**Background**

Bead workers and hobby weavers make bands, patches and small tapestries whose length changes from piece to piece. On a fixed frame the warp (the lengthwise threads) must suit the frame, and slack can't be taken up. They need a small adjustable weaving loom, used flat on a table or in the lap. The weft is put in with a needle, so it needs no shedding device.

The maker is a small 3D-printing workshop that will sell about 100 looms a year.

**Goals**

- The clear opening between the two ends adjusts from 25 mm or less to 140 mm or more, without steps and without dismantling.
- The warp can be at least 150 mm wide, with threads no more than 3.5 mm apart and yarn up to 1 mm thick.
- Warp loops stay on while taut, and lift off at the end to leave four finished edges.
- The weaver can fit another thread spacing with one hand tool, without disturbing the set length.
- Tension is set with the fingers. No single grip needs more than 0.3 N m at full tension.

**Constraints**

- Warp tension over the full width is 100 N in normal use and 200 N at most. The set length must hold at 200 N.
- At 200 N, neither end may bow by more than 1 mm across the width. Any one loop may pull with 10 N.
- The footprint at any setting is within 200 mm across the warp and 250 mm along it.
- Mass is 350 g at most, since the loom is held in the lap.
- It is used indoors, at 5 to 40 °C.
- The maker can't make or use moulds. Finishing is by hand, with ordinary workshop tools.
- Bought hardware must be stock metric items.

The designer's answer:

**What the warp does to the frame**

The warp pulls the two ends together with up to 200 N. Led to and fro, it goes round every second tooth of a comb, so about 29 loops share the load at 7 N each. The 10 N for a single loop therefore sets the tooth. The frame must carry 200 N in compression and still let the weaver change its length under that load.

**Where the side members go**

Two bars hold the warp and two rods space them. The first choice is where the rods run.

Rods beside the work, level with the warp, would carry pure compression. Finger nuts need about 35 mm to turn, though, so a 150 mm warp would make the loom 150 + 2 × 35 = 220 mm wide, and the limit is 200. Nuts that fit would be under 25 mm across and give little leverage.

So the rods run under the warp, 123 mm apart, and the bars are 180 mm long. The wings stay inside the bars' ends. The price is an offset: the wings reach 17.5 mm from the rod axis, and the notches that hold the warp lie 1.5 mm above that, 19 mm over the rods. A 1 mm yarn settles slightly lower in its notch and clears the wings by about 0.7 mm.

**Setting and holding the length**

Pins in a row of holes would be quick, but they set length in steps and can't tighten a warp. Threaded rods do both. One bar is fixed; the other slides on plain bores between two pairs of wing nuts. The inner pair pushes it outward until the warp is taut, 1 mm a turn, and the outer pair clamps it. The thread's lead angle is 3.4°, well below the friction angle, so the nuts don't run back.

The offset bends each rod with 100 N × 19 mm = 1.9 N m. On an M6 core of 4.8 mm that is about 180 MPa, against a yield of 640 MPa for grade 8.8. The rods bow about 1 mm, away from the warp. M5 would bow twice as much. The rods are 215 mm long.

The bores are drilled to 6.3 mm, 0.15 mm clear a side. Over 18 mm of bar, a loosened bar tips by 0.3/18, or 0.95°, and clamping takes that out.

**Bars that stay straight**

The bars are 18 mm wide and 21 mm high, in solid PLA. Aluminium would be stiffer, but two such bars weigh 282 g instead of 130 g and take the loom past 400 g.

A rebate for the comb leaves a wall 10.7 mm thick behind it. Counting that wall alone (I = 21 × 10.7³/12 = 2,140 mm⁴, E = 3 GPa), 1.15 N/mm over the 123 mm span bows it 5wL⁴/384EI = 0.5 mm. The overhanging ends reduce that.

The rods lie 7 mm above the underside, so the nuts' 14 mm hubs reach no lower than the bar.

The wings do reach lower, by 10.5 mm. On bare bars the loom would have to be lifted to turn them, and a wing that stopped upright would prop it up. Solid bars 10.5 mm deeper would cure that, but they would add about 84 g and take the loom past the mass limit. Instead, each bar has a round foot under either end, 16 mm across and 12 mm high, which leaves the wings 1.5 mm above the table. An 8 mm peg on each foot, 0.05 mm thicker than its hole, is pressed into the bar with glue. The four feet weigh 13 g.

**Teeth that don't snap at a layer**

Teeth printed as part of the bar would stand across its layers and could break between them. They would also fix the spacing for good. A separate comb solves both: it prints on its inner face, so the layers run from the strip into the teeth.

Each comb has 59 teeth at 3 mm pitch, with slots 1.6 mm wide at the foot. A tooth is 7 mm high, 1.4 mm thick at the foot and 1 mm at the tip. Its back slopes up to a notch under a hook, 5 mm above the floor, so a taut loop slides into the notch and can't ride off. A slack loop lifts off. At 10 N the worst section, about 2 mm up, sees 5 MPa.

**Holding a comb that wants to tip**

The warp pulls 9.6 mm above the comb's screws and tries to roll the comb out of its rebate. A heel, 100 mm long and 5 mm deep, reaches down between the rods and bears on the bar. About the lower edge of the heel's bearing face, above its 0.3 mm chamfer, the screws carry 200 × 18.3/8.7 = 421 N, an average of 84 N for five. Without the heel the average would be 144 N.

The M3 × 12 screws enter from the bar's outer face and thread into brass heat-set inserts. Their axes are 4.6 mm below the bar's top, which leaves 1.5 mm over the counterbores and 2 mm under the insert seats. The two end screws are sunk deeper than the others.

The comb sits 0.3 mm behind the bar's inner face. With a 2.5 mm key and five screws out, it lifts past the washers while the nuts stay tight.

**Nuts and washers**

All ten nuts are solid PLA, tapped M6. An M6 heat-set insert would leave thin walls in bodies this size. The wing nuts have 8.6 mm of thread and the others about 6 mm.

At the fixed bar, a cap nut outside and a hex nut inside squeeze the bar, which holds the rod square and stops it turning. Domed caps cover all four rod ends, and the far pair stops the travel. A washer at each inner face bridges the edge of the rebate, which the nuts would otherwise overhang.

Between each inner wing nut and its printed washer lies a stock PTFE washer, 12 mm across and 1 mm thick. Without it, a nut would take about 0.4 N m at full tension, against the 0.3 N m allowed.

**Making 100 a year**

Moulds are ruled out, so every PLA piece is filament-printed in the position that needs no support:

- Bars print on their underside, with the rebate open upward. The roofs of the 8 mm peg holes bridge. Lying bores print oval, so they are drilled round.
- Combs print on their inner face. The heel leans out at 45°.
- Wing and hex nuts print on their bearing face and are tapped through. Cap nuts print mouth down and are tapped blind.
- Washers print flat.
- Feet print on their lower face, peg up. The pegs are sanded until they just press in.

Rods, screws, inserts and PTFE washers are bought, the rods cut to length from stock M6 rod.

**Order of assembly**

1. Press two feet into each bar, with glue on their pegs. Melt the inserts into the combs, lay a comb in each bar and drive its screws.
2. Pass the rods through the fixed bar and tighten the near cap nuts until the rods seat.
3. Add washers and hex nuts, and tighten them to about 0.8 N m.
4. Run on the inner wing nuts, wings first, then the PTFE washers and the printed ones.
5. Slide on the moving bar with its comb facing the other.
6. Add the outer wing nuts, flat face first, then the far cap nuts.

**Check against the brief**

- Opening, 25 to 140 mm: met, 21 to 156 mm, without steps.
- Warp width and spacing: met, 171 mm between the outer slots, 3 mm apart. A 1 mm yarn fits the 1.6 mm slots.
- Loops stay on and lift off: met by the notch's shape; to be tested with slippery yarn.
- Change of spacing: met, one key, length undisturbed. A second pair of combs, with 50 teeth at 3.5 mm pitch, goes in the box with its inserts fitted. Its strip, heel and screw holes are the same; 25 loops then share 200 N at 8 N each.
- Finger torque, 0.3 N m at 200 N: met by calculation, 0.26 N m, to be confirmed by test. The offset presses the bores' edges on the rods with 1,900/18 = 106 N each. With friction at 0.3, each inner nut pushes about 163 N and, on a printed washer alone, would take 163 N × 2.6 mm = 0.4 N m. This is the cost of putting the rods under the work. With friction at 0.1 on the PTFE washer, the 2.6 mm falls to about 1.6 mm and the torque to 163 N × 1.6 mm = 0.26 N m. At the normal 100 N it is half that.
- Holding at 200 N: met by the thread's angle; long-term hold in plastic threads is to be tested, with the PTFE washers in place, as their creep can slacken the clamp.
- Bow of the ends, 1 mm: met, about 0.5 mm.
- Single loop, 10 N: met, 5 MPa against a strength of about 50 MPa for PLA along its layers.
- Footprint: met, 180 × 224 mm over the caps.
- Mass, 350 g: met, about 285 g (159 cm³ of PLA at 197 g, rods 76 g, screws and inserts 12 g, PTFE washers under 1 g).
- Temperature, 5 to 40 °C: inside PLA's limit of about 50 °C, but creep under load at 40 °C is to be tested.
- Volume, moulds and stock hardware: met.

Weak spots remain. In the lap, a leg or its clothing can still touch the wings, so there the loom is lifted to turn them. The hex nut's 6 mm of plastic thread has an estimated margin of about 1.9 at its tightening torque, and the wing nut's 8.6 mm one of about 1.7 when locked as hard as fingers can; both are still to be tested. Plastic threads also wear sooner than metal ones; every nut unscrews for replacement.

design.py (build123d, millimetres) builds the pieces and their assembly, and ends with product, the parts list, where each made piece names the folder of its shop programs. Its other words: bodies: what moves as one, the first standing still; joins: how the copies of a body hold; joints: a tree, each at 0 in the pose drawn; after: joints that move first; holds_by: the pair that keeps a setting, or hand, or load; stops: copies that meet at the end of a range; order: each copy with the way it comes from, and how far; show: about six seconds of the product at work; yearly: how many are made in a year; spec: the ratings, loads, sizes and flows of such a product.

FILE: design.py
"""Adjustable weaving loom: two printed bars with exchangeable combs on two threaded rods."""

from math import asin, atan2, cos, degrees, hypot, radians, tan

from build123d import *


# Rods, DIN 976 M6 x 1; grade 8.8, as the warp pulls 19 off their axis
THREAD, PITCH = 6, 1
TAP_DRILL = THREAD - PITCH
ROD_LENGTH, ROD_SPACING, ROD_HEIGHT = 215, 123, 7
ROD_BORE = 6.3  # in the bars: drilled close, so that the warp tips a loosened bar by less than 1 degree

# Bar
BAR_LENGTH, BAR_WIDTH, BAR_HEIGHT, BAR_EDGE = 180, 18, 21, 0.4
END_PLAY, FLOOR_PLAY = 0.3, 0.2  # round the comb in its rebate
SETBACK = 0.3  # the comb lies behind the bar's inner face, so that it lifts out past the washers
GAP = 154  # between the bars, as set

# Foot, under either end of each bar: it keeps the turning wings off the table
FOOT_D, FOOT_HEIGHT = 16, 12
PEG_D, PEG_LENGTH, PEG_ROOM = 8, 5, 0.5
PEG_PRESS = 0.05  # the peg is so much thicker than its hole in the bar, and is pressed in with glue

# Comb
TEETH, TOOTH_PITCH = 59, 3
TOOTH_FOOT, TOOTH_TIP = 1.4, 1  # thicknesses: a printed tooth needs the wider foot against a push from the side
TOOTH_HEIGHT, TOOTH_ROOT, TOOTH_REACH, TOOTH_ROUND = 7, 6.6, 7.4, 0.4
NECK, HOOK_ANGLE = 3, 12  # a taut loop slides into the notch under each hook
WARP_CLEAR = 1.5  # that notch's throat lies so far above the tips of the turning wings
COMB_LENGTH = (TEETH - 1) * TOOTH_PITCH + TOOTH_FOOT
COMB_WIDTH, COMB_DEPTH, COMB_EDGE = 7, 8.6, 0.3
HEEL_LENGTH, HEEL_DEPTH, HEEL_TIP = 100, 5, 1  # between the rods; it bears on the bar far below the screws

# Comb screws, ISO 4762 M3, from the bar's outer face; the end screws' tips lie in the comb's two holes
SCREW, SCREW_PITCH, SCREW_SPAN, TIP_BORE = 3, 0.5, 160, 3.2
SCREWS = 5  # in each comb; those between the ends are blind, and keep it from bowing under the warp
SCREW_ROOF = 1.5
SCREW_LENGTH, SCREW_HEAD, SCREW_HEAD_HEIGHT, SCREW_KEY = 12, 5.5, 3, 2.5
SCREW_BORE, COUNTERBORE, END_SINK, BLIND_SINK = 3.6, 6.2, 5, 3.6
INSERT_SEAT, INSERT_LENGTH, INSERT_ROOM = 4, 5, 1  # M3 heat-set inserts, 4.6 over the knurl, flush with the comb's back

# Washer, hex nut and cap nut; all nuts are solid prints, drawn with their core holes and then tapped M6 x 1
WASHER_D, WASHER_BORE, WASHER_THICK = 14, 6.6, 1.6
SLIP_D, SLIP_BORE, SLIP_THICK = 12, 6.4, 1  # stock PTFE washer, so that fingers can turn the inner wing nuts at full tension
NUT_FLATS, HEX_HEIGHT, CAP_HEX_HEIGHT, DOME_D = 12, 6.4, 5.6, 11.6
NUT_CHAMFER, CAP_SHOULDER = 45, 20  # degrees
NUT_CORNER, MOUTH = 1, 6.8  # radius of the corners; diameter of a thread's countersink
CAP_THREAD = 7  # each cap is tightened until the rod seats at the end of its thread
CAP_DEPTH = CAP_THREAD + 1.5 * PITCH  # room for the tap's lead

# Wing nut
HUB_BASE_D, HUB_TOP_D, HUB_HEIGHT = 14, 12.8, 9
WING_SPAN, WING_HEIGHT, WING_R = 35, 18, 5
WING_TIP, WING_MIDDLE = 3, 8  # thickness at the tips and on the axis: a printed wing needs the thick root
WING_BLEND, WING_EDGE = 1, 0.8
WING_FOOT = 6  # radius at which a wing's lower edge starts
WING_ROOT, WING_GUSSET = 7.5, 1.2  # its upper edge leans out from the hub to pass a cap or hex nut's corners

HEX_TURN, TENSION_TURN, LOCK_TURN = (10, 25), (10, 0), (12, 0)
NEAR_CAP_TURN, FAR_CAP_TURN = (0, 40), (30, 0)

ROD_X = (-ROD_SPACING / 2, ROD_SPACING / 2)
SCREW_X = [SCREW_SPAN * (k / (SCREWS - 1) - 1 / 2) for k in range(SCREWS)]
END_X = (SCREW_X[0], SCREW_X[-1])
SCREW_SINKS = {x: END_SINK if x in END_X else BLIND_SINK for x in SCREW_X}  # x: depth of the counterbore
SCREW_DROP = SCREW_ROOF + COUNTERBORE / 2  # from the bar's top to the screws' axes
SCREW_HEIGHT = BAR_HEIGHT - SCREW_DROP
REBATE = SETBACK + COMB_WIDTH
WARP_HEIGHT = ROD_HEIGHT + WING_SPAN / 2 + WARP_CLEAR
ROD_LEVEL = FOOT_HEIGHT + ROD_HEIGHT  # above the table; the heights are above the bars' undersides
THROAT = WARP_HEIGHT - BAR_HEIGHT
ROD_START = -BAR_WIDTH - CAP_THREAD
FAR_CAP = ROD_START + ROD_LENGTH - CAP_THREAD
ON_BASE = (Align.CENTER, Align.CENTER, Align.MIN)
HANGING = (Align.CENTER, Align.CENTER, Align.MAX)
ON_EDGE = (Align.CENTER, Align.MIN, Align.MIN)
OUTWARD = (-90, 0, 0)  # turns z to +y


def heel(back, top):
    """The section of the comb's heel and of its pocket; the 45 degree slope prints without support."""
    return Polygon((back, top), (back - HEEL_TIP - HEEL_DEPTH, top), (back - HEEL_TIP, top - HEEL_DEPTH),
                   (back, top - HEEL_DEPTH), align=None, mode=Mode.PRIVATE)


def make_bar():
    """The inner face is y = 0, the underside z = 0."""
    floor = BAR_HEIGHT - COMB_DEPTH - FLOOR_PLAY
    with BuildPart() as bar:
        Box(BAR_LENGTH, BAR_WIDTH, BAR_HEIGHT, align=ON_EDGE)
        chamfer(bar.edges(), BAR_EDGE)
        with Locations((0, 0, floor)):
            Box(COMB_LENGTH + 2 * END_PLAY, REBATE, BAR_HEIGHT, align=ON_EDGE, mode=Mode.SUBTRACT)
        with BuildSketch(Plane.YZ):
            add(heel(REBATE, floor))
        extrude(amount=HEEL_LENGTH / 2 + END_PLAY, both=True, mode=Mode.SUBTRACT)
        with Locations(*[Location((x, BAR_WIDTH, ROD_HEIGHT), OUTWARD) for x in ROD_X]):
            Hole(ROD_BORE / 2)
        with Locations(*[Location((x, BAR_WIDTH / 2, 0), (180, 0, 0)) for x in END_X]):
            Hole(PEG_D / 2, PEG_LENGTH + PEG_ROOM)
        for x, sink in SCREW_SINKS.items():
            with Locations(Location((x, BAR_WIDTH, SCREW_HEIGHT), OUTWARD)):
                CounterBoreHole(SCREW_BORE / 2, COUNTERBORE / 2, sink)
    return bar.part


def make_comb(teeth=TEETH, pitch=TOOTH_PITCH):
    """The inner face is y = 0, the floor between the teeth z = 0; the hooks point outward and keep the warp on.

    The second pair, which goes in the box, is make_comb(50, 3.5).
    """
    hook = THROAT + (TOOTH_REACH - NECK) * tan(radians(HOOK_ANGLE))
    with BuildPart() as fin:
        with BuildSketch(Plane.YZ) as side:
            Polygon((0, 0), (TOOTH_ROOT, 0), (NECK, THROAT), (TOOTH_REACH, hook),
                    (TOOTH_REACH, TOOTH_HEIGHT), (0, TOOTH_HEIGHT), align=None)
            fillet(side.vertices().filter_by_position(Axis.Y, THROAT, TOOTH_HEIGHT), TOOTH_ROUND)
        extrude(amount=TOOTH_FOOT, both=True)
        with BuildSketch(Plane.XZ):
            Polygon((-TOOTH_FOOT / 2, 0), (TOOTH_FOOT / 2, 0), (TOOTH_TIP / 2, TOOTH_HEIGHT),
                    (-TOOTH_TIP / 2, TOOTH_HEIGHT), align=None)
        extrude(amount=TOOTH_REACH, both=True, mode=Mode.INTERSECT)
    with BuildPart() as comb:
        with Locations((0, 0, -COMB_DEPTH)):
            Box(COMB_LENGTH, COMB_WIDTH, COMB_DEPTH, align=ON_EDGE)
        with BuildSketch(Plane.YZ):
            add(heel(COMB_WIDTH, -COMB_DEPTH))
        extrude(amount=HEEL_LENGTH / 2, both=True)
        chamfer(comb.faces().sort_by(Axis.Y)[-1].edges().filter_by(Axis.X), COMB_EDGE)
        with GridLocations(pitch, 0, teeth, 1):
            add(fin.part)
        with Locations(*[Location((x, COMB_WIDTH, -SCREW_DROP), OUTWARD) for x in SCREW_X]):
            Hole(INSERT_SEAT / 2, INSERT_LENGTH + INSERT_ROOM)
        with Locations(*[Location((x, COMB_WIDTH, -SCREW_DROP), OUTWARD) for x in END_X]):
            Hole(TIP_BORE / 2)
    return comb.part


def make_washer(diameter=WASHER_D, bore=WASHER_BORE, thick=WASHER_THICK):
    with BuildPart() as washer:
        Cylinder(diameter / 2, thick, align=ON_BASE)
        Hole(bore / 2)
    return washer.part


def make_foot():
    """It stands on z = 0, with its peg on top."""
    with BuildPart() as foot:
        Cylinder(FOOT_D / 2, FOOT_HEIGHT, align=ON_BASE)
        chamfer(foot.edges().filter_by(GeomType.CIRCLE).sort_by(Axis.Z)[0], BAR_EDGE)
        with Locations((0, 0, FOOT_HEIGHT)):
            Cylinder((PEG_D + PEG_PRESS) / 2, PEG_LENGTH, align=ON_BASE)
    return foot.part


def hexagon(height, top_chamfer):
    """The body of a hex or cap nut, its corners chamfered at both ends."""
    land, corner = DOME_D / 2, NUT_FLATS / 2 / cos(radians(30))
    rise, drop = [(corner - land) * tan(radians(angle)) for angle in (NUT_CHAMFER, top_chamfer)]
    with BuildPart() as body:
        with BuildSketch() as plan:
            RegularPolygon(corner, 6)
            fillet(plan.vertices(), NUT_CORNER)
        extrude(amount=height)
        with BuildSketch(Plane.XZ):
            Polygon((0, 0), (land, 0), (corner, rise), (corner, height - drop), (land, height), (0, height), align=None)
        revolve(axis=Axis.Z, mode=Mode.INTERSECT)
    return body.part


def make_hex_nut():
    """Like the other nuts, it bears on z = 0."""
    with BuildPart() as nut:
        add(hexagon(HEX_HEIGHT, NUT_CHAMFER))
        with Locations((0, 0, HEX_HEIGHT)):
            CounterSinkHole(TAP_DRILL / 2, MOUTH / 2, counter_sink_angle=90)
    return nut.part


def make_cap_nut():
    with BuildPart() as nut:
        add(hexagon(CAP_HEX_HEIGHT, CAP_SHOULDER))
        with Locations((0, 0, CAP_HEX_HEIGHT)):
            Sphere(DOME_D / 2, arc_size1=0, align=ON_BASE)
        with Locations(Rot(180, 0, 0)):
            CounterSinkHole(TAP_DRILL / 2, MOUTH / 2, CAP_DEPTH, counter_sink_angle=90)
    return nut.part


def wing_tangent(x, z, side):
    """Where a straight edge from (x, z) runs into the wing's round end: side -1 below it, +1 above."""
    dx, dz = WING_SPAN / 2 - WING_R - x, WING_HEIGHT - WING_R - z
    reach = hypot(dx, dz)
    spread = asin(WING_R / reach)
    return Vector(x, z) + Vector(reach * cos(spread), 0).rotate(Axis.Z, degrees(atan2(dz, dx) + side * spread))


def make_wing_nut():
    foot, root = (WING_FOOT, 0), (WING_ROOT, HUB_HEIGHT + WING_GUSSET)
    lower, upper = wing_tangent(*foot, -1), wing_tangent(*root, 1)
    apex = WING_SPAN / 2 * WING_MIDDLE / (WING_MIDDLE - WING_TIP)
    with BuildPart() as nut:
        with BuildSketch(Plane.XZ):
            with BuildLine():
                Polyline(upper, root, (WING_ROOT - WING_GUSSET, HUB_HEIGHT), (0, HUB_HEIGHT), (0, 0), foot, lower)
                ThreePointArc(lower, (WING_SPAN / 2 - WING_R, WING_HEIGHT), upper)
            make_face()
        extrude(amount=WING_MIDDLE, both=True)
        with BuildSketch():
            Polygon((0, -WING_MIDDLE / 2), (apex, 0), (0, WING_MIDDLE / 2), align=None)
        extrude(amount=2 * WING_HEIGHT, mode=Mode.INTERSECT)
        # one tapered wing, its rim rounded except on the bearing face
        flanks = nut.faces().sort_by(SortBy.AREA)[-2:]
        fillet([edge for edge in flanks.edges() if edge.center().X > WING_FOOT / 2 + WING_EDGE / 2], WING_EDGE)
        mirror(about=Plane.YZ)
        Cone(HUB_BASE_D / 2, HUB_TOP_D / 2, HUB_HEIGHT, align=ON_BASE)
        seam = nut.faces().filter_by(GeomType.CONE).edges()
        fillet([edge for edge in seam if edge.geom_type not in (GeomType.CIRCLE, GeomType.LINE)], WING_BLEND)
        with Locations((0, 0, HUB_HEIGHT)):
            CounterSinkHole(TAP_DRILL / 2, MOUTH / 2, counter_sink_angle=90)
    return nut.part


def make_insert():
    with BuildPart() as insert:
        Cylinder(INSERT_SEAT / 2, INSERT_LENGTH, align=HANGING)
        Hole(SCREW / 2)
    return insert.part


def make_rod():
    with BuildPart() as rod:
        Cylinder(THREAD / 2, ROD_LENGTH, align=HANGING)
        chamfer(rod.edges().filter_by(GeomType.CIRCLE), 0.6 * PITCH)
    return rod.part


def make_screw():
    with BuildPart() as screw:
        Cylinder(SCREW_HEAD / 2, SCREW_HEAD_HEIGHT, align=ON_BASE)
        Cylinder(SCREW / 2, SCREW_LENGTH, align=HANGING)
        chamfer(screw.edges().filter_by(GeomType.CIRCLE).sort_by(Axis.Z)[0], 0.6 * SCREW_PITCH)
        with BuildSketch(Plane.XY.offset(SCREW_HEAD_HEIGHT)):
            RegularPolygon(SCREW_KEY / 2, 6, major_radius=False)
        extrude(amount=-SCREW_HEAD_HEIGHT / 2, mode=Mode.SUBTRACT)
    return screw.part


def on_rods(y, way, turns=(0, 0)):
    """A place on the left and on the right rod; the piece's z points along +y (way 1) or -y (way -1)."""
    return [Location((x, y, ROD_LEVEL), (-90 * way, 0, turn)) for x, turn in zip(ROD_X, turns)]


if __name__ == "__main__":
    bar, comb, washer, rod, screw = make_bar(), make_comb(), make_washer(), make_rod(), make_screw()
    hex_nut, cap_nut, wing_nut, insert = make_hex_nut(), make_cap_nut(), make_wing_nut(), make_insert()
    foot, slip_washer = make_foot(), make_washer(SLIP_D, SLIP_BORE, SLIP_THICK)
    bars = [Pos(0, 0, FOOT_HEIGHT) * Rot(0, 0, 180), Pos(0, GAP, FOOT_HEIGHT)]
    screws = [(place * Location((x, 0, SCREW_HEIGHT), OUTWARD), sink) for place in bars for x, sink in SCREW_SINKS.items()]
    wings = on_rods(GAP - WASHER_THICK - SLIP_THICK, -1, TENSION_TURN) + on_rods(GAP + BAR_WIDTH, 1, LOCK_TURN)
    caps = on_rods(-BAR_WIDTH, -1, NEAR_CAP_TURN) + on_rods(FAR_CAP, 1, FAR_CAP_TURN)
    hexes = on_rods(WASHER_THICK, 1, HEX_TURN)
    assembly = Compound(children=[
        *[place * bar for place in bars],  # Bar
        *[place * Pos(x, BAR_WIDTH / 2, -FOOT_HEIGHT) * foot for place in bars for x in END_X],  # Foot
        *[place * Pos(0, SETBACK, BAR_HEIGHT) * comb for place in bars],  # Comb
        *[place * Pos(0, 0, REBATE) * insert for place, _ in screws],  # Comb insert
        *[place * Pos(0, 0, BAR_WIDTH - sink) * screw for place, sink in screws],  # Screw
        *[place * rod for place in on_rods(ROD_START, -1)],  # Rod
        *[place * washer for place in on_rods(0, 1) + on_rods(GAP, -1)],  # Washer
        *[place * slip_washer for place in on_rods(GAP - WASHER_THICK, -1)],  # PTFE washer
        *[place * wing_nut for place in wings],  # Wing nut
        *[place * cap_nut for place in caps],  # Cap nut
        *[place * hex_nut for place in hexes],  # Hex nut
    ])

# The moving bar's travel: in until the wings reach the fixed bar, out until the lock nuts reach the caps
SHUT, OPEN = WASHER_THICK + SLIP_THICK + WING_HEIGHT - GAP, FAR_CAP - GAP - BAR_WIDTH - HUB_HEIGHT
TURN = 360 / PITCH  # degrees of a nut for each mm
WARP_LOAD = 200  # N, all threads together
HAND_TORQUE = 1.3  # N m, a wing nut turned as hard as fingers can
SHOW_TRAVEL = -70
TENSION, LOCK = ["left tension nut", "right tension nut"], ["left lock nut", "right lock nut"]
SCREWS_OF = {1: range(1, SCREWS + 1), 2: range(SCREWS + 1, 2 * SCREWS + 1)}  # each bar's screws and inserts
FEET_OF = {1: (1, 2), 2: (3, 4)}
PRINTED = {"material": "PLA", "finish": "white plastic"}
NEAR, FAR, UP, DOWN = [0, -1, 0], [0, 1, 0], [0, 0, 1], [0, 0, -1]


def run_to(joints, mm):
    return {name: mm * TURN for name in joints}


def nut_joints(names, after):
    return [{"name": name, "type": "screw", "on": "frame", "moves": name, "at": [x, GAP, ROD_LEVEL], "axis": FAR,
             "pitch": PITCH, "range": [SHUT * TURN, OPEN * TURN], "after": after}
            for name, x in zip(names, ROD_X)]


def tapped_nut(folder, length):
    thread = {"male": False, "d": THREAD, "pitch": PITCH, "from": [0, 0, 0], "to": [0, 0, length]}
    return {"folder": folder, **PRINTED, "threads": [thread]}


def fit_comb(n, outward):
    """Steps for bar n: it gets its feet; its comb gets the inserts, drops into the rebate and is screwed on."""
    return [{"put": [f"Bar-{n}"]},
            {"put": [f"Foot-{k}" for k in FEET_OF[n]], "from": DOWN, "travel": 15},
            {"group": f"comb {n}", "steps": [
                {"put": [f"Comb-{n}"]}, {"put": [f"Comb insert-{k}" for k in SCREWS_OF[n]], "from": outward, "travel": 10}]},
            {"put": [f"@comb {n}"], "from": UP, "travel": 25},
            {"put": [f"Screw-{k}" for k in SCREWS_OF[n]], "from": outward, "travel": 25}]


product = {
    "name": "Adjustable weaving loom",
    "yearly": 100,
    "pieces": {
        "Bar": {"folder": "bar", **PRINTED},
        "Comb": {"folder": "comb", **PRINTED},
        "Foot": {"folder": "foot", **PRINTED},
        "Washer": {"folder": "washer", **PRINTED},
        "PTFE washer": {"bought": f"WASHER PTFE {SLIP_BORE}x{SLIP_D}x{SLIP_THICK}", "finish": "white plastic"},
        "Hex nut": tapped_nut("hex_nut", HEX_HEIGHT),
        "Cap nut": tapped_nut("cap_nut", CAP_THREAD),
        "Wing nut": tapped_nut("wing_nut", HUB_HEIGHT),
        "Rod": {"bought": f"ROD M{THREAD}x{ROD_LENGTH}", "finish": "zinc steel"},
        "Screw": {"bought": f"ISO4762 M{SCREW}x{SCREW_LENGTH}", "finish": "zinc steel"},
        "Comb insert": {"bought": f"INSERT M{SCREW}x{INSERT_LENGTH}"},
    },
    "bodies": {
        "frame": ["Bar-1"],
        # the washers are loose on the rods, and go with the bar only while the nuts press them
        "moving bar": ["Bar-2", "Comb-2", "Washer-3", "Washer-4", "PTFE washer-1", "PTFE washer-2",
                       *[f"Foot-{k}" for k in FEET_OF[2]],
                       *[f"{kind}-{k}" for kind in ("Comb insert", "Screw") for k in SCREWS_OF[2]]],
        **{name: [f"Wing nut-{n}"] for n, name in enumerate(TENSION + LOCK, 1)},
    },
    # the inserts are pushed in hot, and hold by the plastic that flows into their knurl
    "joins": [*[[f"Comb insert-{k}", f"Comb-{n}", "press"] for n in SCREWS_OF for k in SCREWS_OF[n]],
              # the feet's pegs are pushed in with glue
              *[[f"Foot-{k}", f"Bar-{n}", "press"] for n in FEET_OF for k in FEET_OF[n]]],
    "joints": [
        {"name": "length", "type": "slide", "on": "frame", "moves": "moving bar", "at": [0, GAP, ROD_LEVEL], "axis": FAR,
         "range": [SHUT, OPEN], "after": run_to(TENSION, SHUT) | run_to(LOCK, OPEN), "holds_by": ["Wing nut-3", "Bar-2"]},
        # the wings sweep below the bars, and the feet keep them off the table
        *nut_joints(TENSION, run_to(LOCK, OPEN) | {"length": OPEN}),
        *nut_joints(LOCK, run_to(TENSION, SHUT) | {"length": SHUT}),
    ],
    "stops": [
        {"joint": "length", "at": SHUT, "between": ["PTFE washer-1", "Wing nut-1"]},
        {"joint": "length", "at": OPEN, "between": ["Bar-2", "Wing nut-3"]},
        # a wing's tip lands on the fixed bar or on its comb, as the nut happens to stand
        *[{"joint": name, "at": SHUT * TURN, "between": [f"Wing nut-{n}", "Bar-1"]} for n, name in enumerate(TENSION, 1)],
        *[{"joint": name, "at": OPEN * TURN, "between": [f"Wing nut-{n}", f"Cap nut-{n}"]} for n, name in enumerate(LOCK, 3)],
    ],
    "order": [
        *fit_comb(1, NEAR),
        {"put": ["Rod-1", "Rod-2"], "from": FAR, "travel": 30},
        {"put": ["Cap nut-1", "Cap nut-2"], "from": NEAR, "travel": 15},
        {"put": ["Washer-1", "Washer-2"], "from": FAR, "travel": ROD_LENGTH},
        {"put": ["Hex nut-1", "Hex nut-2"], "from": FAR, "travel": ROD_LENGTH},
        {"put": ["Wing nut-1", "Wing nut-2"], "from": FAR, "travel": 65},
        {"put": ["PTFE washer-1", "PTFE washer-2"], "from": FAR, "travel": 45},
        {"put": ["Washer-3", "Washer-4"], "from": FAR, "travel": 45},
        {"group": "moving bar", "steps": fit_comb(2, FAR)},
        {"put": ["@moving bar"], "from": FAR, "travel": 45},
        {"put": ["Wing nut-3", "Wing nut-4"], "from": FAR, "travel": 25},
        {"put": ["Cap nut-3", "Cap nut-4"], "from": FAR, "travel": 15},
    ],
    "show": [
        {"move": run_to(TENSION, SHOW_TRAVEL), "seconds": 1.5},
        {"move": {"length": SHOW_TRAVEL}, "seconds": 0.8},
        {"move": run_to(LOCK, SHOW_TRAVEL), "seconds": 1.2},
        {"move": run_to(LOCK, 0), "seconds": 1},
        {"move": run_to(TENSION, 0) | {"length": 0}, "seconds": 2},
    ],

    "spec": {
        "size": [BAR_LENGTH, None, FOOT_HEIGHT + BAR_HEIGHT + TOOTH_HEIGHT],
        "loads": [  # the warp draws the two combs toward each other; the lock nuts are tightened by hand
            {"on": "Comb-1", "newtons": WARP_LOAD, "way": FAR, "at": [0, -SETBACK - NECK, FOOT_HEIGHT + WARP_HEIGHT]},
            {"on": "Comb-2", "newtons": WARP_LOAD, "way": NEAR, "at": [0, GAP + SETBACK + NECK, FOOT_HEIGHT + WARP_HEIGHT]},
            *[{"joint": name, "newton_metres": HAND_TORQUE} for name in LOCK],
        ],
    },
}
